We train machine operators at customers' sites. The trainee's hands appear on a screen and copy what the real hands do. For this we need a pair of wired sensor gloves that read finger bend and the hand's orientation. The left hand grips, so all four fingers are read. The right hand points and pinches, so index and middle finger are enough. Fingertips stay bare for keys and tools.

Several trainees wear each pair in a day, indoors, with warm and sweaty hands, so the gloves are wiped between users. A trainee puts them on alone. Cables catch on chairs, and this must not end a session. Our trainers repair the gloves on site with hand tools. The gloves fit one adult hand size, for which we supply hand forms. They plug into a laptop's USB 2.0 ports.

Our workshop sews, prints plastics, machines, cuts and bends sheet, welds and assembles electronics. Outside suppliers mould, cast, forge, plate, and make circuit boards, springs and cable sets.

| Need | Target or limit |
|---|---|
| Volume | 10 pairs a year |
| Hand | 217 mm round the knuckles, 243 mm round the thumb's root |
| Mass of the pair, without cables | 150 g at most |
| Rigid electronics on each hand, plug included | 110 × 60 mm at most |
| Finger travel, free and read | knuckle 0 to 90°, middle joint 0 to 100° |
| Wrist bent back, free | 70° |
| Finger bend, smallest step | 3° |
| Supply | 5 V, 100 mA a glove at most |
| Cable reach | 1.5 m at least |
| Snag on the cable | 20 N |
| Lift on the electronics' wrist end | 20 N |
| Pull when putting a glove on | 40 N |
| Exchange of the electronics | 10 minutes |

# The design

**What the hand asks for**

The wearer moves every joint, so there is no motor or reducer to size. The gloves must get out of the way.

- A fist bends a finger by 90 + 100 = 190° over two joints. A sensor lying about 11 mm from the joints' axes then needs 190 × π/180 × 11 = 36 mm more length than on a flat hand.
- The mouth must pass 243 mm and then hold a wrist of about 168 mm.
- 20 N may lift the electronics, 20 N may pull the cable, and 40 N pulls the glove on.

**Reading the fingers**

| Choice | Option | At the brief's limits | Result |
|---|---|---|---|
| Sensor | Inertial module on each segment | A 20.3 × 15.6 mm module overhangs the little finger's middle segment, 19 × 15 mm, either way round | Out |
| Sensor | Hinged links with potentiometers | 12 in the pair at an assumed 3 g add 36 g to about 120 g; 150 g allowed | Out |
| Sensor | Resistive bend strip | 12 in the pair at 0.5 g are 6 g | Chosen |
| Strip's tip | Fixed | 36 mm must go into a bow, or pull on the root | Out |
| Strip's tip | Sliding | Pulls on nothing | Chosen |
| Board mount | Sewn down | Stitches must be cut for a repair | Out |
| Board mount | Hook-and-loop patch | The board can turn on the hand and shift the orientation reading | Out |
| Board mount | Saddle, stud and screw | One screw to undo | Chosen |

Each strip is a stock 114 × 6.35 × 0.4 mm part. Its root is glued behind the knuckle. Its tip runs under a 12 mm wide hook-and-loop band on the middle segment. A clear thread, stitched over the strip 9 mm behind the finger stall's hem, stops the film from bowing up and backing out. I estimate that in a full fist 5 to 8 mm of tip is still in the left loops, and 3 mm in the right ones.

Two 0.5 mm PET splints bridge the weak film at the terminals. A glue cap keeps sweat off the solder joints. The right thumb also has a loop, without a strip.

A strip goes from 10 to 25 kilohm. With 15 kilohm to ground that is 5 × 15/25 = 3.0 V flat and 5 × 15/40 = 1.9 V fully bent, about 230 counts of a 10-bit input.

**A glove that stretches, with a belt that doesn't**

An all-knit glove would let the board wander. An all-leather one would hold the fingers back. So the back, thumb and finger stalls are 1 mm knit, and of the outer panels only the palm is suede. The stalls end 3 to 12 mm short of the middle joints, which leaves the fingers bare from there on, but for the strips, their loops and a thin liner that ends short of the fingertips.

A suede yoke, 28 mm wide, lies under the knit from side seam to side seam. With the palm and wrist strap it closes a belt round the hand, and the saddle's rear foot, the cable tab and the pull tab are sewn to it. The saddle's front foot has a suede patch of its own.

Without a slit, the 168 mm mouth would have to stretch by 45% to pass the thumb's root. A 42 mm slit in the palm opens it. At the slit's end the glove is 215 mm round, 99 mm of it single knit, so the knit stretches by (243 − 215)/99 = 28%. A 16 mm hook-and-loop strap shuts the slit.

**Board on the back of the hand**

The inertial sensor has to ride on the hand, so the controller rides there too, on an 81 × 51 mm board. Both boards are alike. One wire link, left out on the right, tells the computer which glove it is.

The left board's front edge stays behind the knuckles, where four strips rise. Its wrist end therefore stands about 8 mm behind the wrist's axis. The right board, with two strips, stands 17 mm further forward. Both plugs are angled toward the thumb and reach 8.5 mm behind the socket. A straight one reaches 14 mm, and on the left it would meet the forearm at 42°, about 5° sooner, when the hand is also turned fully to the thumb.

The board slides 7.5 mm back under a headed stud, and a nylon M2.5 screw locks its front.

- 20 N at the wrist edge puts 21 N on the stud. Its 2.8 mm neck has 6.2 mm², so it carries 3.4 N/mm². If the board bears on one side of the head, up to 2.75 mm off the axis, bending adds 21 × 2.75/2.16 = 27 N/mm².
- On the left saddle the same lift pulls the rear foot with 20 × 63.5/32 = 40 N. Over 16 stitches that is 2.5 N each on average.

**Cables**

The strips' leads run in a groove in the saddle, leave at the wrist end and arch forward to their plugs. The USB cable is tied to a webbing tab beside the wrist, sewn through to the yoke, with about 50 mm of slack to the plug on the right and 65 mm on the left. A 20 N snag puts about 0.5 N on each millimetre of the tab's seam and, while the tie holds, none on the socket.

**Making ten pairs**

Ten pairs do not pay for moulds or cutting dies.

| Pieces | Material | Process | What it asks of the shape |
|---|---|---|---|
| Back, thumb, cuff, stalls | Knit fabric | Cut, stretched over lasts | 6 mm laps where panels, stalls and thumb meet |
| Palm, yoke, foot patch | Suede leather | Cut, shaped on lasts | Open shells |
| Tabs, tapes, loops | Webbing, tape | Laser cut, creased or wound | Constant thickness |
| Saddle | PA12 | Powder printed, tapped | Tubs open for powder and needle |
| Splint, pad | PET, foam | Laser cut | Flat |
| Carrier board | FR4 | Etched, drilled | 2.54 mm grid |

Bought: strips, controller, inertial module, headers, plugs, USB cables of 2 m, ties and screws, and the buttons, lamps, resistors and nitrile liners, which the program doesn't draw.

**Assembly and repair**

1. Sew tab and tapes to the palm, then add yoke, back, patch, cuff, cable tab, thumb and stalls.
2. Solder the board and glue the pad under it.
3. With the glove on its form, glue down the strips.
4. Sew on the saddle, lay in the leads, slide the board home and screw it.
5. Stitch the guide threads over the strips, wind the loops, push on the plugs, and tie down the cable.

To exchange a board, pull the plugs, undo one screw, slide the board forward and lift.

**Check against the brief**

| Target | Verdict |
|---|---|
| 10 pairs a year | Met: no moulds or dies |
| Passes 243 mm | To be tested; 28% stretch needed, and 2% for the 217 mm knuckles |
| 150 g | About 120 g estimated; to be weighed |
| 110 × 60 mm | Met: 91 × 51 on each hand |
| Finger travel | To be tested; the right tips have only about 3 mm left. Reading each joint is **missed**, see below |
| Wrist back 70° | **Missed on the left**: about 49°, where the forearm meets the foam, and 47° when the hand is also turned fully to the thumb. Right: 70° estimated with the hand straight, but missed at 66° when also turned fully to the little finger. Both boards must be shortened at the wrist end; by how much is to be worked out, and stacked modules may stand higher. The model has none of this section's changes yet; wrist, stud, strips, leads, liner, heading and laptop plug hold up its release |
| 3° step | To be tested on the shorter strips; with the present ones, 230 counts over 190° is 0.8° a count on average |
| Hand's orientation | Tilt is read against gravity. Heading is **missed**: the MPU-6050 has no compass, so it drifts. A module with one, or a rest pose that resets the heading, has to be worked out |
| 100 mA | Met: 0.6 W for the pair is 60 mA a glove, at 5 V from a USB 2.0 port |
| 1.5 m reach | Met: 2 m |
| 20 N snag | To be tested at the glove, where the tie's grip on the cable decides. At the laptop a USB plug need only hold 10 N, and losing it ends the session: the cable needs a clamp on the table |
| 20 N lift | Stud open: 3.4 + 27 = 30 N/mm², and printed PA12 breaks at about 45 without a notch; the neck's diameter and rounding are to be worked out. Stitches to be tested |
| 40 N pull | Webbing met: 40/(12 × 1.5) = 2.2 N/mm², and woven nylon or polyester carries over 50; its seam to be tested |
| 10 minute exchange | To be tested |
| Wiped between users | **Missed**: knit and suede soak up sweat, and with glued strips the gloves can't be washed. So each trainee wears a fresh liner under them: thin nitrile gloves with the fingertips cut off, from a box that comes with the pair. Their fit, whether they keep the sweat in, and whether the strips' tips slide freely on them, are to be tested |
| Put on alone | To be tested; the second glove's loops are closed with a gloved hand |

Other weak spots, all still open:

- One strip gives one value for two joints, and finger spread is not read. Each finger that is read needs two shorter strips, one over each joint; room has to be worked out for their roots, for leads that then cross the knuckle, and for twice the leads and plugs on shortened boards.
- The leads arch up to about 43 mm above the board and can catch. A catch can end a session, so here the brief is **missed**. A releasable tie must hold them down; its anchor on the board and the leads' lower path over the modules have to be worked out with the shortened boards.
- On a flat hand the strips' ends lie over the fingers' end segments, and the little finger's stands about 8 mm past its tip, where it can catch on keys and tools: bare fingertips are **missed**. Over the middle joint alone a strip slides 100 × π/180 × 11 = 19 mm, 17 mm less, so it can and must end about 9 mm short of that tip.
- A failed strip has to be cut out of its glue, which leaves repair on site with hand tools in doubt. Spare strips must come with leads and plugs fitted; how a trainer frees the old root without cutting the knit has to be worked out.

design.py (build123d, millimetres) builds the pieces and their assembly, and ends with product, the parts list, where each made piece names the folder of its shop programs. Its other words: bodies: what moves as one, the first standing still; joins: how the copies of a body hold; joints: a tree, each at 0 in the pose drawn; cables: drawn only; order: each copy with the way it comes from, and how far; show: about six seconds of the product at work; stands: false if it is held, hung or bolted down; mounted: what a wall, door or bench holds; slings: cloth or cord fast to two bodies; yearly: how many are made in a year; spec: the ratings, loads, sizes and flows of such a product; drives: what moves each axis. Part 1 of 2:

FILE: design.py
import math
from functools import cache

from build123d import *


# A pair of sensor gloves on the wearer's hands. The hands are props: they carry every axis and shape the cloth.
# A hand's frame has its origin in the wrist, x toward the fingers and z out of the back. Its sizes are given
# for the left hand, with +y toward the little finger; SIDE mirrors them.


def pose(x=0, y=0, z=0, yaw=0, pitch=0, roll=0):
    return Pos(x, y, z) * Rot(Z=yaw) * Rot(Y=pitch) * Rot(X=roll)


# ---------------------------------------------------------------- the wearer's hands
HANDS = ("left", "right")
FINGERS = ("index", "middle", "ring", "little")
SIDE = {"left": 1, "right": -1}
KNUCKLE = {"index": (86, -33.5, 0.5), "middle": (86, -8.5, 2), "ring": (82, 16, 0), "little": (80, 36.5, -8), "thumb": (49, -57, -22)}
LENGTH = {"index": (45, 25, 22), "middle": (47, 27, 23), "ring": (45, 25, 23), "little": (31, 19, 15), "thumb": (32, 28)}
RADIUS = {"index": (9.5, 9, 8), "middle": (9.5, 9, 8), "ring": (9.5, 9, 8), "little": (8, 7.5, 7), "thumb": (10.5, 10)}  # at each segment's far end
KNUCKLE_R, JOINT_PLAY, METACARPAL = 7.5, 0.05, (6, 16)  # the last: radius and length of the bone behind a knuckle
WRIST, WRIST_Y = (20, 29.5), 3  # half its thickness and half its width; its middle
FOREARM = [(-2, 30, 20.3), (-25, 29.5, 22), (-50, 30.5, 27), (-75, 32, 32)]  # x, half width, half thickness
SEGMENT_RIM = 10  # where a socket ends, past the ball's widest line
# x, thumb side, little finger's side, palm, back, fullness, droop at the little finger's side
ROWS = [(-25, -28, 38, -20, 28, 2.3, 0), (-10, -28, 36, -20, 24, 2.3, 0), (5, -28, 34, -20, 20.5, 2.4, 0), (20, -33, 37, -23, 20, 2.5, 1), (35, -38, 40, -25, 19.5, 2.6, 3),
        (50, -42, 43, -25, 18.5, 2.8, 6), (65, -44, 44, -21, 17, 3, 10), (80, -45, 46, -16, 14.5, 3.4, 13), (95, -45, 46, -13, 11, 3.4, 14)]
CROWN_Y, DROOP_SPAN = -12, 58
THENAR = [(34, -8, -4, 18, 10), (36, -23, -6, 26, 13), (40, -39, -12, 25, 14)]  # the thumb's root: x, y, z, half width, half thickness
THUMB_TUBE = [(0, 4, 2.5), (12, 2.5, 1.5), (24, 0, 0), (36, 0, 0)]  # along its first segment: what the cloth stands off, across and above

# ---------------------------------------------------------------- pose
HEIGHT = 120.5
BOARD_AT = {"left": pose(0, 0, HEIGHT, -143, 18.5, -17), "right": pose(-117, 35.5, HEIGHT + 87, -72, 26, 22)}
HAND_AT = {"left": BOARD_AT["left"] * pose(-33, 18.5, -41, -6.5, 4, 1.5), "right": BOARD_AT["right"] * pose(-52, 0, -46, -6.5, 3.5, -10)}
RISE = 14  # of the hand's middle over the plane of the glove's side seam
WRIST_ANGLES = {"left": (-29, 20), "right": (-17, 15)}  # bent toward the palm; turned toward the little finger
ANGLES = {  # spread toward the little finger, then each joint's bend
    "left": {"index": (-4, 39, 24.5, 15), "middle": (-7, 42, 24, 26), "ring": (-6, 40, 17, 21), "little": (12, 29, 14, 24), "thumb": (-29, 45, 21)},
    "right": {"index": (-23, 5.5, 43.5, 5), "middle": (-9, 22.5, 28, 5), "ring": (-7, 15, 15, 9), "little": (13, 19, 8, 9), "thumb": (-29, 45, 21)}}
THUMB_TURN = 60  # of the thumb's nail away from the back of the hand
RANGE = {"roll": (-80, 80), "pitch": (-70, 70), "yaw": (-20, 35), "spread": (-20, 20), "knuckle": (0, 90), "middle joint": (0, 100),
         "end joint": (0, 80), "thumb knuckle": (0, 55), "thumb end joint": (0, 80)}
THUMB_KNUCKLE_BEND = 15
NEUTRAL_SPREAD = {"index": -7, "middle": -3, "ring": 0, "little": 6}

# ---------------------------------------------------------------- cloth
# Only the palm panel is suede, and it ends behind the knuckles. Both halves of every stall are four-way stretch knit (80 polyamide, 20 elastane), good for 100%:
# opening the hand stretches a stall's palm by 32% at most, with about 2 N.
# Every seam is lapped and stitched twice: the palm runs on under the back, and the stalls and the thumb piece run on under both.
CLOTH, EASE, OVERRUN, SEAM_LAP = 1, 0.05, 4, 6  # thickness; room on the hand; how far a last runs on past a trimmed edge
LAYER = {"palm": 0, "back": CLOTH}  # how far each lies off the skin
CUFF_X, FRONT_X, THUMB_ROOT_Y = 4, 80, -49  # seams across the glove
SEAM_Z, SEAM_TILT = 5, 9  # between back and palm, lower on the thumb's side; a straight seam
WEB_Y = (-21, 4, 27)  # between the stalls
STALL = {"index": (38, 3), "middle": (35, 3), "ring": (39, 3), "little": (28, -2)}  # length from the knuckle; the seam's drop under the finger's axis
THUMB_COVERED = 24
WELTS = (("left", "ring", 1), ("right", "index", 1), ("right", "middle", 1), ("right", "little", -1))  # pale edges in the stalls' seams; 1 is the little finger's side
WELT_L, WELT_W, WELT_R, WELT_SINK = 14, (2, 5), 1.5, 0.4  # its width at the web and at the hem; the stitches draw it into the knit
# A slit in the palm opens the cuff, which is 168 round, and the belt that yoke and palm form. At its end the glove is 215 round, 99 of it single knit: the knuckles (217)
# pass it, and even the thumb's root (243) would stretch the knit by under 30%. A hook-and-loop strap shuts it, and holds about 40 N.
SLIT_L, SLIT_W = 42, 1.5
BAND_BEND_R, BAND_STEP = 12, 18  # tape follows the wrist in bends, so many degrees apart
BANDS = {  # x of its middle, width, from and to what angle round the wrist, layers under each end
    "cuff binding": (6, 4, (-87, 15), (1, 1)), "inner cuff binding": (6, 4, (-176, -93), (1, 1)),
    "wrist strap": (17, 16, (-130, -52), (1, 2)), "strap patch": (17, 16, (-85, -46), (1, 1))}
CUFF_W, CUFF_LEAN, CUFF_REAR_X = 14, 30, -14
EDGING_W, EDGING_ROUND, EDGING_LIFT = 4, (22, 178), 3.25  # the tape that binds the cuff's rear edge: width, angles round the wrist, height over the skin
TAB_L, TAB_W, TAB_ROOT_W, TAB_T = 32, 20, 12, 1.5  # the tongue of the tab that pulls the glove on
TAB_LAP, TAB_BEND_R = 16, 3  # bar-tacked inside the palm, for a pull of 40 N
TAB_X, TAB_ROUND, TAB_LEAN, TAB_SKEW = 3, -7, 28, 35  # where it leaves the cuff
TAB_SAG = 0.3  # the flat lap lies in a round cuff

# ---------------------------------------------------------------- what carries saddle and cable
# A suede yoke lies under the knit, zigzagged to the palm's edge at both side seams. With palm and wrist strap it is a belt round the hand
# that doesn't stretch. The saddle's rear foot and the cable tab are stitched through to it, the front foot to a suede patch.
YOKE = ((11, 39), (THUMB_ROOT_Y + SEAM_LAP + EASE, 200))  # from and to, in x and y of the panels' frame
FOOT_PATCH = {"left": ((44, 70), (-27, -9)), "right": ((47, 73), (5, 23))}
# The USB cable is tied to a tab beside the wrist, and has 50 (right) to 65 (left) of slack from there to its plug: a snag pulls on the belt, not on socket or saddle.
KEEPER_X, KEEPER_ROUND, KEEPER_LEAN, KEEPER_SINK = 16, 147, 40, 0.3  # the cable tab: where its lap ends, and how its tongue stands up
KEEPER_L, KEEPER_W, KEEPER_LAP, KEEPER_R = 22, 10, 15, 3  # box-stitched: 20 N is 0.5 N a mm of seam
TIE_X, TIE_W, TIE_T, TIE_HEAD, TIE_PLAY, TIE_WAIST = 15, 2.5, 1, (4.5, 3.5, 4.5), 0.5, 6  # a 2.5 mm cable tie, in two notches of the tongue

# ---------------------------------------------------------------- finger loops
LOOP_W, LOOP_T, LOOP_LAP, LOOP_GAP, LOOP_RISE = 12, 1, 100, 0.05, 1.5
LOOPS = {  # middle of the loop along its segment, and its turn about the finger
    ("left", "index"): (10.5, -9), ("left", "middle"): (9, 0), ("left", "ring"): (10.5, -6), ("left", "little"): (9.5, 5),
    ("right", "index"): (12, 3), ("right", "middle"): (15.5, 13), ("right", "thumb"): (11, 0)}
# The wearer sets each loop's size by its lap, which holds about 15 N; a strip lifts it with less than 1 N.
LOOP_R = {"thumb": 9.6, "large": 8.6, "small": 7.2}  # as drawn tight on the finger
LOOP_SIZE = {"thumb": "thumb", "index": "large", "middle": "large", "ring": "large", "little": "small"}

# ---------------------------------------------------------------- bend sensors
STRIP_L, STRIP_W, STRIP_T, STRIP_TIP_R = 114, 6.35, 0.4, 3.5  # the stock 4.5 inch sensor
STATIONS, SEGMENTS, SEGMENT_SIZE = 28, slice(3, -2), (3.2, 4.4, 0.1)  # even steps along a strip; those that have a conductor segment on the carbon track
TERMINAL = (6, 1.3)  # two, 2.54 apart
SPLINT_L, SPLINT_W, SPLINT_T, SPLINT_R, SPLINT_BACK = 12, 8, 0.5, 1.5, 3  # they bridge the weak film next to the terminals
ROOT_FLAT = SPLINT_L - SPLINT_BACK + 1
ANCHOR, ANCHOR_R, ANCHOR_SINK, ANCHOR_BACK = (22, 11, 0.6), 4, 0.3, 1.5  # a dab of hot glue, which soaks into the knit
CAP_L, CAP_H, GLUE_R = 6, 2.5, 0.8  # clear glue over the solder joints: it keeps sweat off them, and takes the leads' pull
# Only a strip's root is fast. Its bare tip slides under the loop, so that a fist pulls on neither root, loop nor leads.
# It also slides under a stitch of clear thread at the stall's hem, which keeps the springy film from bowing up and backing out of the loop.
# From a flat hand to a fist (90 and 100 degrees) it slides about 36, and 5 to 8 of it is then still in the loop (3 on the right, if it bows as far as the stitch lets it).
GUIDE_BACK, GUIDE_D, GUIDE_PLAY, GUIDE_SPAN = 9, 0.3, 0.4, 10  # the stitch: behind the stall's end, thread, room round the strip, between its needle holes
STRIPS = {  # root on the back: x, y, heading; points of its bow over the first segment: along, aside, up
    ("left", "index"): ((66.5, -37, 9), (8, -3.5, 14.5), (32, -2, 14)),
    ("left", "middle"): ((65.5, -5, -6), (8, 0.5, 14), (32, -1, 13)),
    ("left", "ring"): ((62.5, 15.5, 2), (8, 1.5, 14.5), (32, 1, 13.5)),
    ("left", "little"): ((43, 31, 10), (2, 1, 15), (26, 0, 11)),
    ("right", "index"): ((63.5, -29, -15.5), (8, 1, 13), (29, -1.5, 12.5), (47, -1, 10.5)),
    ("right", "middle"): ((70.5, -3.5, -6.5), (8, -4.5, 13.5), (26, -4.5, 13), (44, -3, 11))}

# ---------------------------------------------------------------- carrier board: origin in the middle of its top, x toward the fingers
BOARD_L, BOARD_W, BOARD_T, BOARD_R = 81, 51, 1.6, 2.5
PITCH, COLUMNS, HOLE_D, MOUNT_D = 2.54, 30, 1, 3.2  # the 0.1 inch prototyping grid
FIELD_ROWS, PLUS_ROW, GROUND_ROW = (3, 5, 7, 9, 11), 15, 17  # in half pitches to each side of the centre line
GRID_ROWS = sorted(s * r for r in (*FIELD_ROWS, PLUS_ROW, GROUND_ROW) for s in (1, -1))
PAD_T, PAD_PROUD, PAD_NOTCH = 2, 2, 6.5  # white foam over the solder joints, flush with the board's sides; proud at the wrist

# ---------------------------------------------------------------- saddle, in the board's frame: sewn to the glove, it carries board and leads, and ends inside the board's outline
DECK_TOP, DECK_T, DECK_R, DECK_EDGE = -BOARD_T - PAD_T, 3, 2.5, 0.8
DECK_X, DECK_Y = (-38, 39.5), (-18, -4, 20.5)  # an L: wide as far as the rear foot, narrow beside the strips' roots
FEET, FEET_BACK = ((-9, 5, 24, 26), (23, -11, 22, 12)), {"left": 0, "right": 13}  # rear and front: x, y, length, width; the right board stands further forward on its feet
FOOT_R, FOOT_WALL, FOOT_RIM, FOOT_REACH, SOLE_T = 2.5, 1.2, 1, 30, 1.5  # each is a tub, open to the needle from above, whose sole has the shape of the hand
STITCH_D, STITCH_INSET, STITCH_PITCH = 1.5, 3.2, 4.5  # a seam all round each sole, 24 stitches: 20 N upward at the board's rear edge is under 3 N on each
# The board slides back under the head of a stud, which holds its wrist end down, and a screw in its front hole locks it there.
BOSS_D, STUD_D, STUD_HEAD, STUD_PLAY, LEAD_IN, BOARD_SLIDE = 5.5, 2.8, (6.5, 1.3), 0.5, 0.5, 7.5  # 20 N gives 3 N/mm2 in the neck
SCREW_D, SCREW_L, SCREW_PITCH, SCREW_HEAD, SCREW_SOCKET = 2.5, 6, 0.45, (5, 2), (2, 1.3)  # M2.5 pan head, of nylon, as pads lie beside it
GROOVE_DEPTH, GROOVE_PLAY = 1.4, 0.3  # the leads slide in it, and lift out once the board is off

# places on the grid are (column, row)
SPACER, POST, TAIL, MATING, STUB = 2.5, 0.64, 1, 6, 0.8  # 0.1 inch pin header: body, square post, its ends below the board, in a plug, over a module
MODULE_T = 1.6
CONTROLLER_L, CONTROLLER_W, CONTROLLER_PINS, CONTROLLER_AT, CONTROLLER_ROWS = 48.2, 17.8, 17, (9, 1), (-5, 7)  # Arduino Micro
CONTROLLER_SPAN, CONTROLLER_MOUNT_D, MODULE_R = 6 * PITCH, 1.2, 1
PROCESSOR, CRYSTAL, CHIP_LED, RESET, RESET_KNOB = (7, 7, 0.9), (3.2, 2.5, 0.8), (2, 1.2, 0.8), (6, 6, 2.4), (1.6, 3.4)
PROCESSOR_TURN, CRYSTAL_AT, RESET_AT, PROGRAMMING_AT, BLUE_LED_AT, AMBER_LED_AT = 45, (9, 0), (15, 1.5), (21.3, -1), (-22.5, 4.5), (10.5, 5)  # from the controller's middle
USB_SOCKET, USB_TONGUE, USB_GRIP, USB_PROUD = (5.6, 7.5, 2.5), (6.4, 6.85, 1.8), (6.5, 18, 6.5), 1  # USB 2.0 micro-B
USB_GRIP_R, USB_HEEL = 2.5, 5.25  # the plugs are angled toward the thumb, to keep off the forearm; the heel is what lies on the socket's other side
USB_CABLE_D, CONTACT_GRIP = 3.5, 0.02  # a socket's spring contacts close this far under what they grip
IMU_L, IMU_W, IMU_PINS, IMU_HEADER_AT = 20.3, 15.6, 8, (23.5, 9)  # GY-521
IMU_MOUNT_D, IMU_MOUNT_SPAN, IMU_MOUNT_Y = 3, 15, -11.6
IMU_CHIP, REGULATOR, IMU_CHIP_AT, REGULATOR_AT, GREEN_LED_AT = (4, 4, 0.9), (1.6, 2.9, 1.1), (0, -7.5), (6.5, -6), (-6, -4.8)  # from the middle of its pins
LEAD_PINS, SIGNAL_HEADER_AT, SUPPLY_HEADER_AT = 4, (5.5, -9), (6.5, -PLUS_ROW)
PLUG_W, PLUG_L, LEAD_D = 2.5, 14, 1
BUTTON_COLUMNS, BUTTON_ROWS, LAMP_AT = (21, 25, 29), (-9, -3), ((30, 7), (29, 7))  # the lamp: cathode, anode
LINK_D, LINK_LIFT = 0.95, 0.6  # their stripped ends are 0.64 across
RAIL_LINK, RAIL_LINK_ASIDE = ((COLUMNS, -PLUS_ROW), (COLUMNS, PLUS_ROW)), 3.1
SUPPLY_LINK, RETURN_LINK, CODE_COLUMNS = ((27, 11), (27, PLUS_ROW)), ((12, 11), (12, GROUND_ROW)), (6, 7, 8, 9)
GROUND_LINKS = (((29, 11), (29, GROUND_ROW)), ((27, -11), (27, -GROUND_ROW)), *(((column, 11), (column, GROUND_ROW)) for column in CODE_COLUMNS))
FITTED_LINKS = {"left": GROUND_LINKS, "right": GROUND_LINKS[:-1]}  # the right board has none at D5

# ---------------------------------------------------------------- leads
LEAD_WAYS = {  # from a strip's root to its lane in the saddle's groove, with a bend of slack: the lane's number, and points in the board's frame
    ("left", "index"): (0, [(9.5, -24, -18), (6.5, -14, -13.5), (8.5, -5.5, -10.5), (13, 3, -8), (10.5, 8.5, -5)]),
    ("left", "middle"): (1, [(17.5, 10, -9), (15, 11.5, -8), (10.5, 13, -5.5)]),
    ("left", "ring"): (2, [(15, 26, -10.5), (12.5, 23.5, -9), (10.5, 19, -6.5)]),
    ("left", "little"): (3, [(-3.5, 40, -14.5), (0, 33, -10), (7, 29, -7), (9.5, 21, -4.5)]),
    ("right", "index"): (2, [(-1, 23, -19), (-1.5, 18.5, -13), (-2.5, 15.5, -7)]),
    ("right", "middle"): (1, [(3.5, 2.5, -13.5), (0.5, 7, -10), (-2.5, 11.5, -6)])}
LANE_Y, LANE_PITCH, LANE_Z, LEAD_PLAY = 10, 1.25, DECK_TOP - GROOVE_DEPTH / 2, 0.1  # the leads lie side by side under the pad
ARCHES = (((-51, 11, 3), (-52, 10, 13), (-46, 4, 22), (-36, -4, 29)),  # from the wrist end of each lane up to its plugs
          ((-53, 13, 2), (-62, 12, 14), (-57, 6, 28), (-42, -5, 38)),
          ((-54, 15, 3), (-68, 12, 23), (-60, 5, 39), (-40, -5, 43)),
          ((-55, 17, 1), (-65, 16, 14), (-58, 9, 30), (-42, -2, 36)))
LEAD_RISE = 7
LEAD_COLOURS = (("#9a908c", "#4a3444"), ("#e6ded4", "#9a908c"), ("#e6ded4", "#1c1a1c"), ("#4a3444", "#1c1a1c"))
USB_WAY = {"left": ((-48, -22, 7), (-57, -34, 8), (-71, -35, -3), (-68, -27, -19)),  # the slack from plug to tab
           "right": ((-48, 25, 6), (-57, 40, 8), (-73, 48, -6), (-68, 45, -24))}
# From the tie on, in the hand's frame: the first stretch of 2 m of loose cable to the computer
USB_TAIL = ((17, -38, 16), (19, -57, 6), (0, -63, -1), (-25, -52, -6), (-70, -40, -12))


def hole(column, row):
    return (column - (COLUMNS + 1) / 2) * PITCH, row * PITCH / 2


# ---------------------------------------------------------------- the shape of a hand
def mix(a, b, share):
    return a + (b - a) * share


def eased(share):
    share = min(max(share, 0), 1)
    return share * share * (3 - 2 * share)


def steps(start, end, count):
    return [mix(start, end, k / count) for k in range(count + 1)]


def in_hand(hand, x, y, z):
    return Vector(x, SIDE[hand] * y, z + x * math.tan(math.radians(RISE)))


def spot(frame, x=0, y=0, z=0):
    return (frame * Pos(x, y, z)).position


def way(frame, x=0, y=0, z=0):
    return spot(frame, x, y, z) - frame.position


@cache
def row_at(x):
    """The hand's section at x, on a smooth curve through ROWS."""
    k, t = divmod((x - ROWS[0][0]) / (ROWS[1][0] - ROWS[0][0]), 1)
    near = [ROWS[min(max(int(k) + i, 0), len(ROWS) - 1)] for i in (-1, 0, 1, 2)]
    return [b + t * ((c - a) / 2 + t * (a - 2.5 * b + 2 * c - d / 2 + t * (1.5 * (b - c) + (d - a) / 2))) for a, b, c, d in zip(*near)][1:]


def hand_point(hand, x, angle):
    """On the skin; angle 0 is the little finger's side, 90 the back."""
    y0, y1, z0, z1, full, droop = row_at(x)
    c, s = math.cos(math.radians(angle)), math.sin(math.radians(angle))
    norm = (abs(c) ** full + abs(s) ** full) ** (1 / full)
    y, z = mix(y0, y1, (1 + c / norm) / 2), mix(z0, z1, (1 + s / norm) / 2)
    return in_hand(hand, x, y, z - droop * ((y - CROWN_Y) / DROOP_SPAN) ** 2 * (0.8 + 0.2 * s / norm))


def angle_over(x, y):
    """The angle at which the back of the hand lies over x, y."""
    y0, y1, _, _, full, _ = row_at(x)
    across = 2 * (y - y0) / (y1 - y0) - 1
    return math.degrees(math.atan2((1 - abs(across) ** full) ** (1 / full), across))


def normal(hand, x, angle):
    here = hand_point(hand, x, angle)
    return (hand_point(hand, x, angle + 0.1) - here).cross(hand_point(hand, x + 0.1, angle) - here).normalized() * SIDE[hand]


def hand_ring_point(hand, x, angle, grow):
    """A point that stands off the skin by grow, and stays in its section's plane."""
    out = normal(hand, x, angle)
    out.X = 0
    return hand_point(hand, x, angle) + out * (grow / out.dot(out))


def over_back(hand, x, y, lift):
    """A point that lies lift above the cloth of the back, and the normal there."""
    out = normal(hand, x, angle_over(x, y))
    return hand_point(hand, x, angle_over(x, y)) + out * (LAYER["back"] + CLOTH + lift), out


@cache
def segment_frames(hand, digit):
    """Each segment's frame in the hand's: origin in its joint, x along it, y the joint's axis."""
    spread, *bends = ANGLES[hand][digit]
    at = Pos(in_hand(hand, *KNUCKLE[digit])) * Rot(Y=-RISE) * pose(yaw=SIDE[hand] * spread, pitch=bends[0], roll=SIDE[hand] * THUMB_TURN * (digit == "thumb"))
    frames = [at]
    for length, bend in zip(LENGTH[digit], bends[1:]):
        frames.append(frames[-1] * pose(length, pitch=bend))
    return frames


def tube_point(frame, radius, x, outward):
    """Where a tube about the frame's axis crosses x, seen outward from its middle."""
    axis = way(frame, 1)
    middle = frame.position + axis * ((x - frame.position.X) / axis.X)
    return middle + outward * (radius / (outward - axis * outward.dot(axis)).length)


def smooth(rings):
    """A solid through closed rings of points."""
    return Solid.make_loft([Wire(Edge.make_spline(r, periodic=True, parameters=list(range(len(r) + 1)))) for r in rings])


ROUND = steps(-90, 270, 40)[:-1]


@cache
def seam_at(hand):
    """The panels' frame: the side seams lie in its XY plane."""
    return pose(0, 0, SEAM_Z, roll=SIDE[hand] * SEAM_TILT)


def cuff_at(hand):
    """The cuff's frame: its rear edge leans back toward the forearm."""
    return seam_at(hand) * pose(CUFF_X - CLOTH, pitch=-CUFF_LEAN)


def inside(frame, rings):
    own = Plane(frame)
    return [[own.to_local_coords(p) for p in ring] for ring in rings]


def past_palm(hand, point):
    """0 where the palm panel covers the point, 1 where the back panel alone does."""
    return eased((Plane(seam_at(hand)).to_local_coords(point).Z - SEAM_LAP - CLOTH) / OVERRUN)


def hand_rings(hand, grow, start, end, count):
    return [[hand_ring_point(hand, x, a, grow) for a in ROUND] for x in steps(start, end, count)]


@cache
def hand_last(hand, grow=0):
    """In the panels' frame."""
    return smooth(inside(seam_at(hand), hand_rings(hand, grow, CUFF_X - OVERRUN, FRONT_X + OVERRUN, 12)))


@cache
def cuff_last(hand, grow):
    return smooth(inside(cuff_at(hand), hand_rings(hand, grow, CUFF_REAR_X, CUFF_X + CUFF_W + OVERRUN, 6)))


def thumb_rings(hand, grow, tucked=False):
    """From inside the palm, over the thumb's knuckle and on along its first segment; tucked, its root lies under the panels."""
    frame, radius = segment_frames(hand, "thumb")[0], RADIUS["thumb"][0] + EASE
    rows = [(in_hand(hand, x, y, z), a, b) for x, y, z, a, b in THENAR] + [(spot(frame, s), radius + a, radius + b) for s, a, b in THUMB_TUBE]
    rings = []
    for k, (middle, a, b) in enumerate(rows):
        ahead = rows[min(k + 1, len(rows) - 1)][0] - rows[max(k - 1, 0)][0]
        plane, ring = Plane(middle, ahead.cross(Vector(0, 0, 1)), ahead), []
        for t in steps(90, 450, 20)[:-1]:
            outward = plane.x_dir * math.cos(math.radians(t)) + plane.y_dir * math.sin(math.radians(t))
            skin = plane.from_local_coords((a * math.cos(math.radians(t)), b * math.sin(math.radians(t)), 0))
            ring.append(skin + outward * (grow - CLOTH * (1 - past_palm(hand, skin)) * (tucked and b > radius)))
        rings.append(ring)
    return rings


@cache
def thumb_root_last(hand, grow=0):
    """In the panels' frame."""
    return smooth(inside(seam_at(hand), thumb_rings(hand, grow)))


def thumb_piece_at(hand):
    """The thumb piece's frame: its x is square to the opening, its y to the edge at the root."""
    thumb = seam_at(hand).inverse() * segment_frames(hand, "thumb")[0]
    axis, end = way(thumb, 1), spot(thumb, THUMB_COVERED)
    return seam_at(hand) * pose(end.X, SIDE[hand] * (THUMB_ROOT_Y + SEAM_LAP), end.Z, pitch=-math.degrees(math.atan2(axis.Z, axis.X)))


@cache
def thumb_last(hand, grow=0):
    return smooth(inside(thumb_piece_at(hand), thumb_rings(hand, grow, tucked=True)))


def stall_seams(hand, finger):
    """x of a stall's opening, and z of the seam between its back and its palm."""
    (length, drop), frame = STALL[finger], segment_frames(hand, finger)[0]
    return spot(frame, length).X, min(spot(frame, length).Z, spot(frame, length / 2).Z) - drop


def stall_root(hand, finger, x, grow):
    """Back, outer side, palm and inner side of a stall under the panels; where both panels or both its halves lap, it dips by a layer."""
    k, wall, seam = FINGERS.index(finger), 2 * CLOTH - grow, stall_seams(hand, finger)[1]
    low = angle_over(x, WEB_Y[k - 1] + wall if k else ROWS[-2][1] + 5)
    high = angle_over(x, WEB_Y[k] - wall if k < 3 else ROWS[-2][2] - 5)

    def tucked(angle):
        skin = hand_point(hand, x, angle)
        return hand_ring_point(hand, x, angle, grow + CLOTH * (max(past_palm(hand, skin), eased((seam - CLOTH - skin.Z) / OVERRUN)) - 2))

    arcs = [[tucked(a) for a in steps(*ends, 6)] for ends in ((low, high), (high, -high), (-high, -low), (-low, low - 360))]
    for n, is_web in ((1, k < 3), (3, k > 0)):
        if is_web:
            y = SIDE[hand] * (WEB_Y[k] - wall if n == 1 else WEB_Y[k - 1] + wall)
            arcs[n - 1][-1].Y = arcs[(n + 1) % 4][0].Y = y
            arcs[n] = steps(arcs[n - 1][-1], arcs[(n + 1) % 4][0], 6)
    return arcs


def stall_ring(hand, finger, x, grow):
    """A stall starts as its share of the glove's section, and ends round on its finger."""
    root = stall_root(hand, finger, min(x, FRONT_X), grow)
    if x <= FRONT_X:
        return root
    k, end, frame = FINGERS.index(finger), stall_seams(hand, finger)[0], segment_frames(hand, finger)[0]
    runs = [way(segment_frames(hand, f)[0], 1) for f in (FINGERS[max(k - 1, 0)], finger, FINGERS[min(k + 1, 3)])]
    runs = [r / r.X for r in runs]
    y0, y1 = root[0][0].Y, root[0][-1].Y
    knuckle_rise = max(frame.position.X - FRONT_X, 0) * (math.tan(math.radians(RISE)) - runs[1].Z)
    lift, arcs = Vector(0, 0, knuckle_rise * math.tanh((x - FRONT_X) / 10)), []
    for n, arc in enumerate(root):
        arcs.append([])
        for p, angle in zip(arc, steps(135 - 90 * n, 45 - 90 * n, 6)):
            across = min(max((p.Y - y0) / (y1 - y0), 0), 1)
            carried = p + lift + Vector(1, (runs[1].Y + mix(runs[0].Y, runs[2].Y, across)) / 2, runs[1].Z) * (x - FRONT_X)
            outward = Vector(0, SIDE[hand] * math.cos(math.radians(angle)), math.sin(math.radians(angle)))
            on_finger = tube_point(frame, RADIUS[finger][0] + EASE + grow, x, outward)
            arcs[n].append(mix(carried, on_finger, eased((x - FRONT_X) / (end - FRONT_X)) ** 1.5))
    return arcs


@cache
def stall_last(hand, finger, grow=0):
    sections = range(FRONT_X - SEAM_LAP - OVERRUN, round(stall_seams(hand, finger)[0]) + 2 * OVERRUN, (SEAM_LAP + OVERRUN) // 2)
    return Solid.make_loft([Wire([Edge.make_spline(arc, parameters=list(range(7))) for arc in stall_ring(hand, finger, x, grow)]) for x in sections])


def welt_at(hand, finger, side):
    """A welt's straight edge lies on the stall's palm, just under the back's edge; the origin is at the hem."""
    end, seam = stall_seams(hand, finger)
    level = seam - EASE - CLOTH / 2
    arcs = (stall_ring(hand, finger, x, CLOTH - WELT_SINK) for x in (end - WELT_L, end))
    crossings = ([mix(a, b, (level - a.Z) / (b.Z - a.Z)) for arc in ring for a, b in zip(arc, arc[1:]) if (a.Z < level) != (b.Z < level)] for ring in arcs)
    root, tip = (max(points, key=lambda p: side * SIDE[hand] * p.Y) for points in crossings)
    return Location(Plane(tip, tip - root, (0, 0, side * SIDE[hand])))


def band_corners(name):
    """Where a band's inner face bends, seen along the wrist."""
    x, _, (start, end), layers = BANDS[name]
    count = round((end - start) / BAND_STEP)
    points = [hand_ring_point("left", x, mix(start, end, k / count), CLOTH * layers[2 * k >= count]) for k in range(count + 1)]
    return [Vector(p.Y, p.Z) for p in points]


def edging_corners(hand):
    """The same for the cuff's edging, whose middle line also sways along the wrist."""
    middle, corners = Plane(spot(cuff_at(hand), EDGING_W / 2), z_dir=way(cuff_at(hand), 1)), []
    for angle in steps(*EDGING_ROUND, round((EDGING_ROUND[1] - EDGING_ROUND[0]) / BAND_STEP)):
        along = Edge.make_spline([hand_ring_point(hand, x, angle, EDGING_LIFT) for x in steps(CUFF_REAR_X, CUFF_W, 4)])
        corners.append(Plane(band_at(hand)).to_local_coords(along.split(middle) @ 0))
    return corners


def band_at(hand, x=0):
    """A straight band is the same piece on both gloves, turned round."""
    return Location(Plane((x, 0, 0), x_dir=(0, SIDE[hand], 0), z_dir=(SIDE[hand], 0, 0)))


def between(x=(-200, 200), y=(-200, 200), z=(-200, 200)):
    (x0, x1), (y0, y1), (z0, z1) = sorted(x), sorted(y), sorted(z)
    return Solid.make_box(x1 - x0, y1 - y0, z1 - z0, Plane((x0, y0, z0)))


STANDING, HANGING = (Align.CENTER, Align.CENTER, Align.MIN), (Align.CENTER, Align.CENTER, Align.MAX)
SIDE_SEAM = {"back": (0, 200), "palm": (-200, SEAM_LAP)}  # what each keeps, from the seam


# ---------------------------------------------------------------- made pieces: the gloves
def make_panel(hand, face):
    """The knit back or the slit suede palm, from the cuff to the knuckles, with its share of the thumb's collar."""
    with BuildPart() as panel:
        add(hand_last(hand, LAYER[face] + CLOTH))
        add(thumb_root_last(hand, LAYER[face] + CLOTH))
        add(hand_last(hand, LAYER[face]), mode=Mode.SUBTRACT)
        add(thumb_root_last(hand, LAYER[face]), mode=Mode.SUBTRACT)
        add(between((CUFF_X, FRONT_X), (SIDE[hand] * THUMB_ROOT_Y, SIDE[hand] * 200), SIDE_SEAM[face]), mode=Mode.INTERSECT)
        if face == "palm":
            with BuildSketch(), Locations((CUFF_X, 0)):
                SlotOverall(2 * SLIT_L, SLIT_W)
            extrude(amount=-200, mode=Mode.SUBTRACT)
    return panel.part


def make_stall(hand, finger, face):
    end, seam = stall_seams(hand, finger)
    with BuildPart() as stall:
        add(stall_last(hand, finger, LAYER[face] + CLOTH))
        add(stall_last(hand, finger, LAYER[face]), mode=Mode.SUBTRACT)
        add(between(x=(FRONT_X - SEAM_LAP, end), z=[seam + z for z in SIDE_SEAM[face]]), mode=Mode.INTERSECT)
    return stall.part


def make_welt():
    with BuildPart() as welt:
        with BuildSketch() as outline:
            Polygon((-WELT_L, 0), (0, 0), (0, WELT_W[1]), (-WELT_L, WELT_W[0]), align=None)
            fillet(outline.vertices().sort_by(Axis.Y)[-1], WELT_R)
        extrude(amount=CLOTH)
    return welt.part


def make_thumb_piece(hand):
    with BuildPart() as piece:
        add(thumb_last(hand, CLOTH))
        add(thumb_last(hand), mode=Mode.SUBTRACT)
        add(between(x=(-200, 0), y=(0, -SIDE[hand] * 200)), mode=Mode.INTERSECT)
    return piece.part


def make_band(name):
    """Binding tape or hook-and-loop tape, laid round the underside of the wrist."""
    with BuildPart() as band:
        with BuildSketch():
            with BuildLine():
                FilletPolyline(*band_corners(name), radius=BAND_BEND_R)
                offset(amount=CLOTH, side=Side.RIGHT, kind=Kind.INTERSECTION)
            make_face()
        extrude(amount=BANDS[name][1] / 2, both=True)
    return band.part


def make_edging(hand):
    """Tape along the cuff's leaning rear edge."""
    with BuildLine() as path:
        FilletPolyline(*((p.X, p.Y, -CUFF_W) for p in edging_corners(hand)), radius=BAND_BEND_R)
    sleeve = Shell.extrude(path.wire(), (0, 0, 2 * CUFF_W))
    inner = sleeve & band_at(hand).inverse() * cuff_at(hand) * between(x=(0, EDGING_W))
    with BuildPart() as edging:
        thicken(inner.faces(), -CLOTH)
    return edging.part


def make_cuff(hand):
    """The elastic band over the back of the wrist."""
    under = LAYER["back"] + CLOTH
    with BuildPart() as cuff:
        add(cuff_last(hand, under + CLOTH))
        add(between(x=(0, CUFF_W), z=(0, 200)), mode=Mode.INTERSECT)
        add(cuff_last(hand, under), mode=Mode.SUBTRACT)
    return cuff.part


def tongue(hand):
    """The pull tab's free end, in the flat: it swings toward the palm."""
    swing = -SIDE[hand] * TAB_SKEW
    with BuildSketch() as outline:
        with BuildLine():
            end = CenterArc(spot(Rot(Z=swing), TAB_L - TAB_W / 2), TAB_W / 2, swing - 90, 180)
            Polyline(end @ 1, (0, TAB_ROOT_W / 2), (0, -TAB_ROOT_W / 2), end @ 0)
        make_face()
    return outline.sketch


def make_webbing(flat, lap, width, lean):
    """A lap that is sewn on, a bend, and a tongue that stands clear of the wrist."""
    bend = Axis((0, 0, TAB_T + TAB_BEND_R), (0, -1, 0))
    with BuildPart() as tab:
        Box(lap, width, TAB_T, align=(Align.MAX, Align.CENTER, Align.MIN))
        revolve(tab.faces().sort_by(Axis.X)[-1], bend, lean)
        extrude(flat.face().rotate(bend, lean), amount=TAB_T)
    return tab.part


def make_tab(hand):
    return make_webbing(tongue(hand), TAB_LAP, TAB_ROOT_W, TAB_LEAN)


def make_backing(hand, along, across):
    """Suede that lies between the knit and the back of the hand."""
    with BuildPart() as backing:
        add(hand_last(hand, CLOTH))
        add(thumb_root_last(hand, CLOTH))
        add(hand_last(hand), mode=Mode.SUBTRACT)
        add(thumb_root_last(hand), mode=Mode.SUBTRACT)
        add(between(along, [SIDE[hand] * y for y in across], (SEAM_LAP, 200)), mode=Mode.INTERSECT)
    return backing.part


def make_yoke(hand):
    return make_backing(hand, *YOKE)


def make_foot_patch(hand):
    return make_backing(hand, *FOOT_PATCH[hand])


def keeper_tongue():
    """The cable tab's free end, in the flat."""
    with BuildSketch() as outline:
        Rectangle(KEEPER_L, KEEPER_W, align=(Align.MIN, Align.CENTER))
        fillet(outline.vertices().group_by(Axis.X)[-1], KEEPER_R)
        with Locations((TIE_X, 0)), GridLocations(0, KEEPER_W, 1, 2):
            RectangleRounded(TIE_W + 2 * TIE_PLAY, KEEPER_W - TIE_WAIST, TIE_PLAY, mode=Mode.SUBTRACT)
    return outline.sketch


def make_cable_tab():
    return make_webbing(keeper_tongue(), KEEPER_LAP, KEEPER_W, KEEPER_LEAN)


def loop_radii(size):
    """Inner radii under the finger, over the strip, and of the end that laps the first turn."""
    return [LOOP_R[size] + k * (LOOP_T + LOOP_GAP) / 2 for k in range(3)]


def loop_rise(size):
    """The thumb's loop has no strip to guide, so it lies close."""
    return 0 if size == "thumb" else LOOP_RISE


def make_loop(size):
    """Hook-and-loop tape, wound round finger and strip and closed on itself."""
    (under, over, lap), rise = loop_radii(size), loop_rise(size)
    with BuildPart() as loop:
        with BuildSketch(Plane.YZ):
            with BuildLine():
                ends = []
                for grow in (0, LOOP_T):
                    first = CenterArc((0, 0), under + grow, 0, -180)
                    top = CenterArc((over - under, rise), over + grow, 180, -180)
                    last = CenterArc((0, 0), lap + grow, 0, -LOOP_LAP)
                    if rise:
                        Line(first @ 1, top @ 0)
                        Line(top @ 1, last @ 0)
                    ends.append((first @ 0, last @ 1))
                for inner, outer in zip(*ends):
                    Line(inner, outer)
            make_face()
        extrude(amount=LOOP_W / 2, both=True)
    return loop.part


# ---------------------------------------------------------------- made pieces: what the gloves carry
def make_splint():
    with BuildPart() as splint:
        with BuildSketch():
            RectangleRounded(SPLINT_L, SPLINT_W, SPLINT_R)
        extrude(amount=SPLINT_T)
    return splint.part


def make_pad():
    with BuildPart() as pad:
        with BuildSketch():
            with Locations((-PAD_PROUD / 2, 0)):
                RectangleRounded(BOARD_L + PAD_PROUD, BOARD_W, BOARD_R)
            SlotCenterPoint((-BOARD_L / 2 - PAD_PROUD, 0), hole(1, 0), PAD_NOTCH, mode=Mode.SUBTRACT)
            SlotCenterPoint((BOARD_L / 2, 0), (hole(COLUMNS, 0)[0] - BOARD_SLIDE, 0), PAD_NOTCH, mode=Mode.SUBTRACT)
        extrude(amount=PAD_T)
    return pad.part


def lane_y(lane, pole):
    return LANE_Y + (2 * lane + 0.5 - pole) * LANE_PITCH


def feet(hand):
    return [(x - FEET_BACK[hand], y, length, width) for x, y, length, width in FEET]


def stitch_holes(x, y, length, width):
    """Evenly round a foot's sole."""
    xs, ys = (steps(middle - size / 2 + STITCH_INSET, middle + size / 2 - STITCH_INSET, round((size - 2 * STITCH_INSET) / STITCH_PITCH)) for middle, size in ((x, length), (y, width)))
    return [(u, v) for u in xs for v in ys if u in (xs[0], xs[-1]) or v in (ys[0], ys[-1])]


def deck_step(hand):
    """x of the front edge of the deck's wide part."""
    x, _, length, _ = feet(hand)[0]
    return x + length / 2 + FOOT_RIM


def make_saddle(hand):
    """A flat deck on two hollow feet, with a headed stud and a tapped boss for the board, and a groove for the leads."""
    (x0, x2), x1, (y0, y1, y2) = DECK_X, deck_step(hand), DECK_Y
    rear, front, underside = hole(1, 0), hole(COLUMNS, 0), Plane.XY.offset(DECK_TOP - DECK_T)
    glove, lanes = BOARD_AT[hand].inverse() * HAND_AT[hand] * seam_at(hand), (lane_y(0, 1), lane_y(len(FINGERS) - 1, 0))
    with BuildPart() as saddle:
        # feet, cut to the back of the glove
        for x, y, length, width in feet(hand):
            with BuildSketch(underside), Locations((x, y)):
                RectangleRounded(length, width, FOOT_R)
            extrude(amount=-FOOT_REACH)
        add(glove * hand_last(hand, LAYER["back"] + CLOTH), mode=Mode.SUBTRACT)

        # deck, with a lug for the screw
        with BuildPart() as deck:
            with BuildSketch(underside) as outline:
                Polygon((x0, y0), (x2, y0), (x2, y1), (x1, y1), (x1, y2), (x0, y2), align=None)
                fillet(outline.vertices(), DECK_R)
            extrude(amount=DECK_T)
            chamfer(deck.edges().group_by(Axis.Z)[0], DECK_EDGE)
            with BuildSketch(underside), Locations((front[0], y1)):
                SlotCenterToCenter(-2 * y1, BOSS_D, rotation=90)
            extrude(amount=DECK_T)

        # the feet's hollows
        with BuildPart(mode=Mode.SUBTRACT):
            for x, y, length, width in feet(hand):
                with BuildSketch(Plane.XY.offset(DECK_TOP)), Locations((x, y)):
                    RectangleRounded(length - 2 * FOOT_WALL, width - 2 * FOOT_WALL, FOOT_R - FOOT_WALL)
                extrude(amount=-FOOT_REACH)
            add(glove * hand_last(hand, LAYER["back"] + CLOTH + SOLE_T), mode=Mode.SUBTRACT)

        # bosses and stud
        with Locations((*rear, DECK_TOP - DECK_T), (*front, DECK_TOP - DECK_T)):
            Cylinder(BOSS_D / 2, DECK_T + PAD_T, align=STANDING)
        with BuildPart() as head:
            with Locations((*rear, STUD_PLAY)):
                Cylinder(STUD_HEAD[0] / 2, STUD_HEAD[1], align=STANDING)
            chamfer(head.edges().sort_by(Axis.Z)[0], LEAD_IN)
        with Locations((*rear, -BOARD_T)):
            Cylinder(STUD_D / 2, BOARD_T + STUD_PLAY, align=STANDING)

        # groove and holes
        with Locations(((x0 + x1) / 2, sum(lanes) / 2, DECK_TOP)):
            Box(x1 - x0, lanes[1] - lanes[0] + LEAD_D + 2 * GROOVE_PLAY, GROOVE_DEPTH, align=HANGING, mode=Mode.SUBTRACT)
        with Locations([place for foot in feet(hand) for place in stitch_holes(*foot)]):
            Hole(STITCH_D / 2)
        with Locations(front):
            Hole((SCREW_D - SCREW_PITCH) / 2)  # tapped
    return saddle.part


def make_carrier_board():
    with BuildPart() as board:
        with BuildSketch() as outline:
            RectangleRounded(BOARD_L, BOARD_W, BOARD_R)
            SlotCenterPoint((-BOARD_L / 2, 0), hole(1, 0), MOUNT_D, mode=Mode.SUBTRACT)  # for the saddle's stud, under the controller
            chamfer(outline.vertices().sort_by_distance((-BOARD_L / 2, 0, 0))[:2], LEAD_IN)
            with Locations([hole(column, row) for column in range(1, COLUMNS + 1) for row in GRID_ROWS]):
                Circle(HOLE_D / 2, mode=Mode.SUBTRACT)
            with Locations(hole(COLUMNS, 0)):
                Circle(MOUNT_D / 2, mode=Mode.SUBTRACT)
        extrude(amount=BOARD_T)
    return board.part


# ---------------------------------------------------------------- bend sensors, bought
@cache
def root_at(hand, finger):
    """The underside of a strip's root, in the hand's frame."""
    x, y, heading = STRIPS[hand, finger][0]
    point, out = over_back(hand, x, y, ANCHOR[2] - ANCHOR_SINK + SPLINT_T)
    ahead = Vector(math.cos(math.radians(heading)), SIDE[hand] * math.sin(math.radians(heading)), 0)
    return Location(Plane(point, ahead - out * ahead.dot(out), out)) * Pos(SPLINT_BACK - SPLINT_L / 2)


def loop_at(hand, digit):
    along, turn = LOOPS[hand, digit]
    return segment_frames(hand, digit)[1] * pose(along, roll=turn)


def strip_bow(hand, finger):
    """A strip's free length, over knuckle and middle joint, from its splints to under its loop's crown."""
    root, loop = root_at(hand, finger), loop_at(hand, finger)
    entry = spot(loop, -LOOP_W / 2, (LOOP_T + LOOP_GAP) / 2, RADIUS[finger][0])
    over = [spot(segment_frames(hand, finger)[0], *p) for p in STRIPS[hand, finger][1:]]
    return Edge.make_spline([spot(root, ROOT_FLAT), *over, entry], tangents=[way(root, 1), way(loop, 1)])


def strip_stations(hand, finger):
    """Planes along a strip: flat between its splints, then bowed, and straight from the loop on."""
    root, loop, bow = root_at(hand, finger), loop_at(hand, finger), strip_bow(hand, finger)
    stations = []
    for s in steps(0, STRIP_L, STATIONS):
        share = (s - ROOT_FLAT) / bow.length
        if share <= 0:
            point, ahead = spot(root, s), way(root, 1)
        elif share < 1:
            point, ahead = bow @ share, bow % share
        else:
            point, ahead = bow @ 1 + way(loop, (share - 1) * bow.length), way(loop, 1)
        stations.append(Plane(point, ahead, ahead.cross(mix(way(root, 0, 1), way(loop, 0, 1), eased(share)))))
    return stations


def make_strip(hand, finger):
    stations = [Location(root_at(hand, finger)).inverse() * Location(s) for s in strip_stations(hand, finger)]
    corners = [(0, y * STRIP_W / 2, z * STRIP_T) for y, z in ((-1, 0), (1, 0), (1, 1), (-1, 1))]
    with BuildPart() as strip:
        add(Solid.make_loft([Wire.make_polygon([spot(s, *c) for c in corners]) for s in stations]))
        with Locations([s * Pos(0, 0, STRIP_T) for s in stations[SEGMENTS]]):
            Box(*SEGMENT_SIZE[:2], 2 * SEGMENT_SIZE[2])
        with BuildSketch(Plane(stations[-1])):  # the tip is cut round
            Rectangle(2 * STRIP_TIP_R, 2 * STRIP_W)
            with Locations((-STRIP_TIP_R - EASE, 0)):
                Circle(STRIP_TIP_R, mode=Mode.SUBTRACT)
        extrude(amount=2 * STRIP_T, both=True, mode=Mode.SUBTRACT)
    return strip.part


def make_terminal():
    with BuildPart() as terminal:
        Box(*TERMINAL, STRIP_T, align=(Align.MAX, Align.CENTER, Align.MIN))
    return terminal.part


def make_anchor():
    with BuildPart() as anchor:
        with BuildSketch(), Locations((-ANCHOR_BACK, 0)):
            RectangleRounded(*ANCHOR[:2], ANCHOR_R)
        extrude(amount=ANCHOR[2])
    return anchor.part


def make_cap():
    """Glue from the splints back over the terminals and the first few millimetres of the leads."""
    with BuildPart() as cap:
        with Locations((-SPLINT_BACK, 0, -SPLINT_T)):
            Box(CAP_L, SPLINT_W, CAP_H, align=(Align.MAX, Align.CENTER, Align.MIN))
        fillet(cap.edges().group_by(Axis.Z)[-1] + cap.edges().filter_by(Axis.Z), GLUE_R)
        with GridLocations(0, PITCH, 1, 2):
            Box(*TERMINAL, STRIP_T, align=(Align.MAX, Align.CENTER, Align.MIN), mode=Mode.SUBTRACT)
        with BuildSketch(Plane.YZ), Locations((0, STRIP_T + LEAD_D / 2)), GridLocations(PITCH, 0, 2, 1):
            Circle((LEAD_D + LEAD_PLAY) / 2)
        extrude(amount=-SPLINT_BACK - CAP_L, mode=Mode.SUBTRACT)
    return cap.part


# ---------------------------------------------------------------- modules and plugs, bought
def make_spacer(pins):
    with BuildPart() as spacer:
        with BuildSketch():
            Rectangle(pins * PITCH, PITCH)
            with GridLocations(PITCH, 0, pins, 1):
                Rectangle(POST, POST, mode=Mode.SUBTRACT)
        extrude(amount=SPACER)
    return spacer.part


def make_posts(pins, above):
    with BuildPart() as posts:
        with BuildSketch(Plane.XY.offset(-BOARD_T - TAIL)):
            with GridLocations(PITCH, 0, pins, 1):
                Rectangle(POST, POST)
        extrude(amount=TAIL + BOARD_T + SPACER + above)
    return posts.part


def make_controller():
    with BuildPart() as module:
        with BuildSketch():
            RectangleRounded(CONTROLLER_L, CONTROLLER_W, MODULE_R)
            with GridLocations(PITCH, CONTROLLER_SPAN, CONTROLLER_PINS, 2):
                Circle(HOLE_D / 2, mode=Mode.SUBTRACT)
            with GridLocations((CONTROLLER_PINS + 1) * PITCH, CONTROLLER_SPAN, 2, 2):
                Circle(CONTROLLER_MOUNT_D / 2, mode=Mode.SUBTRACT)
        extrude(amount=MODULE_T)
    return module.part


def make_block(length, width, height):
    with BuildPart() as block:
        Box(length, width, height, align=STANDING)
    return block.part


def make_reset_button():
    with BuildPart() as button:
        Box(*RESET, align=STANDING)
        Cylinder(*RESET_KNOB, align=STANDING)
    return button.part

def make_programming_header():
    with BuildPart() as header:
        Box(2 * PITCH, 3 * PITCH, SPACER, align=STANDING)
        with GridLocations(PITCH, PITCH, 2, 3):
            Box(POST, POST, SPACER + MATING, align=STANDING)
    return header.part


def make_usb_socket():
    """Its mouth is at the origin, and faces -x."""
    with BuildPart() as socket:
        with BuildSketch(Plane.YZ):
            RectangleRounded(*USB_SOCKET[1:], 0.5)
        extrude(amount=USB_SOCKET[0])
        with BuildSketch(Plane.YZ):
            RectangleRounded(*(size - CONTACT_GRIP for size in USB_TONGUE[1:]), 0.3)
        extrude(amount=USB_TONGUE[0] - 2 * USB_PROUD, mode=Mode.SUBTRACT)
    return socket.part


def make_usb_plug(hand):
    """Its grip runs toward the thumb."""
    with BuildPart() as plug:
        with BuildSketch(Plane.XZ.offset(-SIDE[hand] * USB_HEEL)), Locations((-2 * USB_PROUD - USB_GRIP[0] / 2, 0)):
            RectangleRounded(USB_GRIP[0], USB_GRIP[2], USB_GRIP_R)
        extrude(amount=SIDE[hand] * USB_GRIP[1])
        with BuildSketch(Plane.YZ.offset(USB_TONGUE[0] - 2 * USB_PROUD)):
            RectangleRounded(*USB_TONGUE[1:], 0.3)
        extrude(amount=-USB_TONGUE[0] - USB_GRIP_R)
    return plug.part


def make_tie():
    """Drawn tight round the cable and the waist of its tab; the origin is on the cable's axis."""
    side, radius = TIE_WAIST / 2, USB_CABLE_D / 2
    lean = 2 * math.degrees(math.atan2(radius, side))
    with BuildPart() as tie:
        with BuildSketch(Plane.YZ):
            with BuildLine():
                crown = CenterArc((0, 0), radius, 90 - lean, 2 * lean)
                Polyline(crown @ 1, (-side, -radius), (-side, -radius - TAB_T), (side, -radius - TAB_T), (side, -radius), crown @ 0)
            inner = make_face()
            offset(amount=TIE_T)
            add(inner, mode=Mode.SUBTRACT)
        extrude(amount=TIE_W / 2, both=True)
        with Locations((0, -side, -radius)):
            Box(*TIE_HEAD, align=(Align.CENTER, Align.MAX, Align.MIN))
    return tie.part


def make_screw():
    with BuildPart() as screw:
        Cylinder(SCREW_HEAD[0] / 2, SCREW_HEAD[1], align=STANDING)
        fillet(screw.edges().sort_by(Axis.Z)[-1], SCREW_HEAD[1] / 2)
        with BuildSketch(Plane.XY.offset(SCREW_HEAD[1])):
            RegularPolygon(SCREW_SOCKET[0] / 2, 6, major_radius=False)
        extrude(amount=-SCREW_SOCKET[1], mode=Mode.SUBTRACT)
        Cylinder(SCREW_D / 2, SCREW_L, align=HANGING)
    return screw.part


def make_inertial_module():
    """The origin is in the middle of its row of pins."""
    with BuildPart() as module:
        with BuildSketch():
            with Locations((0, (PITCH - IMU_W) / 2)):
                RectangleRounded(IMU_L, IMU_W, MODULE_R)
            with GridLocations(PITCH, 0, IMU_PINS, 1):
                Circle(HOLE_D / 2, mode=Mode.SUBTRACT)
            with Locations((0, IMU_MOUNT_Y)), GridLocations(IMU_MOUNT_SPAN, 0, 2, 1):
                Circle(IMU_MOUNT_D / 2, mode=Mode.SUBTRACT)
        extrude(amount=MODULE_T)
    return module.part


def make_lead_plug():
    with BuildPart() as plug:
        Box(PLUG_W, PLUG_W, PLUG_L, align=STANDING)
        Box(POST - CONTACT_GRIP, POST - CONTACT_GRIP, MATING + 0.5, align=STANDING, mode=Mode.SUBTRACT)
        with Locations((0, 0, PLUG_L)):
            Hole(LEAD_D / 2 + 0.1, 2)
    return plug.part


def make_link(ends, aside=0):
    """A wire link along +y from its first hole; aside takes it round what stands between."""
    span, foot = abs(ends[1][1] - ends[0][1]) * PITCH / 2, -BOARD_T - TAIL
    bow = [(aside, aside, LINK_LIFT), (aside, span - aside, LINK_LIFT)] if aside else []
    with BuildPart() as link:
        with BuildLine():
            FilletPolyline((0, 0, foot), (0, 0, LINK_LIFT), *bow, (0, span, LINK_LIFT), (0, span, foot), radius=LINK_LIFT)
        with BuildSketch(Plane.XY.offset(foot)):
            Circle(LINK_D / 2)
        sweep()
    return link.part


# ---------------------------------------------------------------- the wearer, a prop
def wrist_at(hand):
    return Pos(0, SIDE[hand] * WRIST_Y, 0) * Rot(Y=-RISE) * Rot(Z=-SIDE[hand] * WRIST_ANGLES[hand][1])


def forearm_at(hand):
    return wrist_at(hand) * Rot(Y=-WRIST_ANGLES[hand][0])


def make_wrist(grow=0):
    with BuildPart() as wrist:
        with BuildSketch():
            Ellipse(WRIST[0] + grow, WRIST[1] + grow)
            split(bisect_by=Plane.YZ)
        revolve(axis=Axis.Y)
    return wrist.part


def make_forearm():
    with BuildPart() as forearm:
        add(smooth([[Vector(x, a * math.cos(math.radians(t)), b * math.sin(math.radians(t))) for t in ROUND] for x, a, b in FOREARM]))
        add(make_wrist(JOINT_PLAY), mode=Mode.SUBTRACT)
    return forearm.part


def make_arm_end():
    with BuildPart() as end:
        with BuildSketch(Plane.YZ.offset(FOREARM[-1][0])):
            Circle(FOREARM[-1][1])
        extrude(amount=-8)
        fillet(end.edges().sort_by(Axis.X)[0], 6)
    return end.part


def make_knuckle():
    with BuildPart() as knuckle:
        Sphere(KNUCKLE_R)
    return knuckle.part


def make_capsule(radius, length, far_radius):
    with BuildPart() as capsule:
        with BuildSketch():
            with BuildLine():
                CenterArc((0, 0), radius, 90, 90)
                Polyline((0, radius), (length, far_radius), (length, 0), (-radius, 0))
            make_face()
        revolve(axis=Axis.X)
    return capsule.part


def make_palm(hand):
    """In the panels' frame."""
    own, thumb = seam_at(hand).inverse(), segment_frames(hand, "thumb")[0].position
    inward = Location(Plane(thumb, x_dir=in_hand(hand, *THENAR[1][:3]) - thumb, z_dir=(in_hand(hand, *THENAR[1][:3]) - thumb).cross(Vector(1, 0, 0))))
    with BuildPart() as palm:
        add(hand_last(hand, -EASE))
        add(thumb_root_last(hand, -EASE))
        add(between((CUFF_X, FRONT_X - SEAM_LAP - EASE), (SIDE[hand] * (THUMB_ROOT_Y + SEAM_LAP + EASE), SIDE[hand] * 200)), mode=Mode.INTERSECT)
        add(own * inward * make_capsule(KNUCKLE_R, 22, KNUCKLE_R - 1))
        with Locations([own * Pos(in_hand(hand, *KNUCKLE[finger])) * Rot(Y=90 - RISE) for finger in FINGERS]):
            Cylinder(*METACARPAL, align=HANGING)
        add(own * wrist_at(hand) * make_wrist(JOINT_PLAY), mode=Mode.SUBTRACT)
        with Locations(own * tab_at(hand) * Pos(-TAB_LAP - JOINT_PLAY, 0, -JOINT_PLAY)):  # the flesh gives under the pull tab
            Box(2 * TAB_LAP, TAB_ROOT_W + 2 * JOINT_PLAY, 2 * TAB_T, align=(Align.MIN, Align.CENTER, Align.MIN), mode=Mode.SUBTRACT)
        for finger in FINGERS:
            add(own * segment_frames(hand, finger)[0] * make_capsule(KNUCKLE_R + JOINT_PLAY, 14, KNUCKLE_R + 1), mode=Mode.SUBTRACT)
    return palm.part


def make_segment(digit, k, hand=None):
    """A finger's segment: a socket at the joint before it, a ball at the next; the last one has the nail."""
    socket, ball, last = (RADIUS[digit][k - 1] if k else KNUCKLE_R) + JOINT_PLAY, RADIUS[digit][k], k == len(LENGTH[digit]) - 1
    length = LENGTH[digit][k] - ball * last
    with BuildPart() as segment:
        with BuildSketch():
            with BuildLine():
                hollow = CenterArc((0, 0), socket, 0, 90 - SEGMENT_RIM)
                rim = Line(hollow @ 1, hollow @ 1 + (0, 0.1)) @ 1
                if k == 0:
                    Spline(rim, (length * 0.7, ball - 0.05), (length, ball), tangents=((1, 0.05), (1, 0)))
                else:
                    Line(rim, (length, ball))
                tip = CenterArc((length, 0), ball, 90, -90)
                Line(tip @ 1, hollow @ 0)
            make_face()
            if k == 1 and (hand, digit) in LOOPS:
                with Locations((LOOPS[hand, digit][0], LOOP_R[LOOP_SIZE[digit]])):
                    Trapezoid(LOOP_W + 4 + 2 * JOINT_PLAY, 2, 45, rotation=180, align=(Align.CENTER, Align.MAX), mode=Mode.SUBTRACT)
        revolve(axis=Axis.X)
        if last:
            with BuildSketch(Plane((length, 0, ball - 0.4), z_dir=(0.12, 0, 1), x_dir=(1, 0, -0.12))):
                Ellipse(ball * 0.8, ball * 0.6)
            extrude(amount=2, mode=Mode.SUBTRACT)
    return segment.part


# ---------------------------------------------------------------- places in the product
def on_hands(frame):
    return [HAND_AT[h] * frame(h) for h in HANDS]


def on_boards(*frames):
    return [BOARD_AT[h] * f for h in HANDS for f in frames]


def on_roots(*frames):
    return [HAND_AT[h] * root_at(h, finger) * f for h, finger in STRIPS for f in frames]


def tab_at(hand):
    """The tab's lap lies between the hand and the palm panel, ahead of TAB_X."""
    middle = TAB_X + TAB_LAP / 2
    out = normal(hand, middle, TAB_ROUND)
    point = hand_point(hand, middle, TAB_ROUND) + out * -(TAB_T + TAB_SAG)
    return Location(Plane(point, Vector(-1, 0, 0) + out * out.X, out)) * Pos(TAB_LAP / 2)


def keeper_at(hand):
    """The cable tab's lap lies on the knit over the yoke, on the thumb's side."""
    middle = KEEPER_X + KEEPER_LAP / 2
    out = normal(hand, middle, KEEPER_ROUND)
    point = hand_point(hand, middle, KEEPER_ROUND) + out * (LAYER["back"] + CLOTH - KEEPER_SINK)
    return Location(Plane(point, Vector(-1, 0, 0) + out * out.X, out)) * Pos(KEEPER_LAP / 2)


def tie_at(hand):
    return keeper_at(hand) * pose(z=TAB_T + TAB_BEND_R, pitch=-KEEPER_LEAN) * Pos(TIE_X, 0, USB_CABLE_D / 2 - TAB_BEND_R)


def bands(name):
    return copies(make_band(name), on_hands(lambda h: band_at(h, BANDS[name][0])))


def link_at(ends):
    return Pos(*hole(*min(ends, key=lambda end: end[1])))


def plug_at(k, header):
    """The plug of a glove's k-th strip."""
    return Pos(*hole(header[0] - (LEAD_PINS - 1) / 2 + k, header[1]), SPACER)


ON_MODULE = Pos(0, 0, SPACER + MODULE_T)
CONTROLLER = Pos(*hole(*CONTROLLER_AT))
CONTROLLER_HEADERS = [Pos(*hole(CONTROLLER_AT[0], row)) for row in CONTROLLER_ROWS]
IMU = Pos(*hole(*IMU_HEADER_AT))
USB = CONTROLLER * ON_MODULE * Pos(-CONTROLLER_L / 2 - USB_PROUD, 0, USB_SOCKET[2] / 2)
LEAD_HEADERS = (SIGNAL_HEADER_AT, SUPPLY_HEADER_AT)
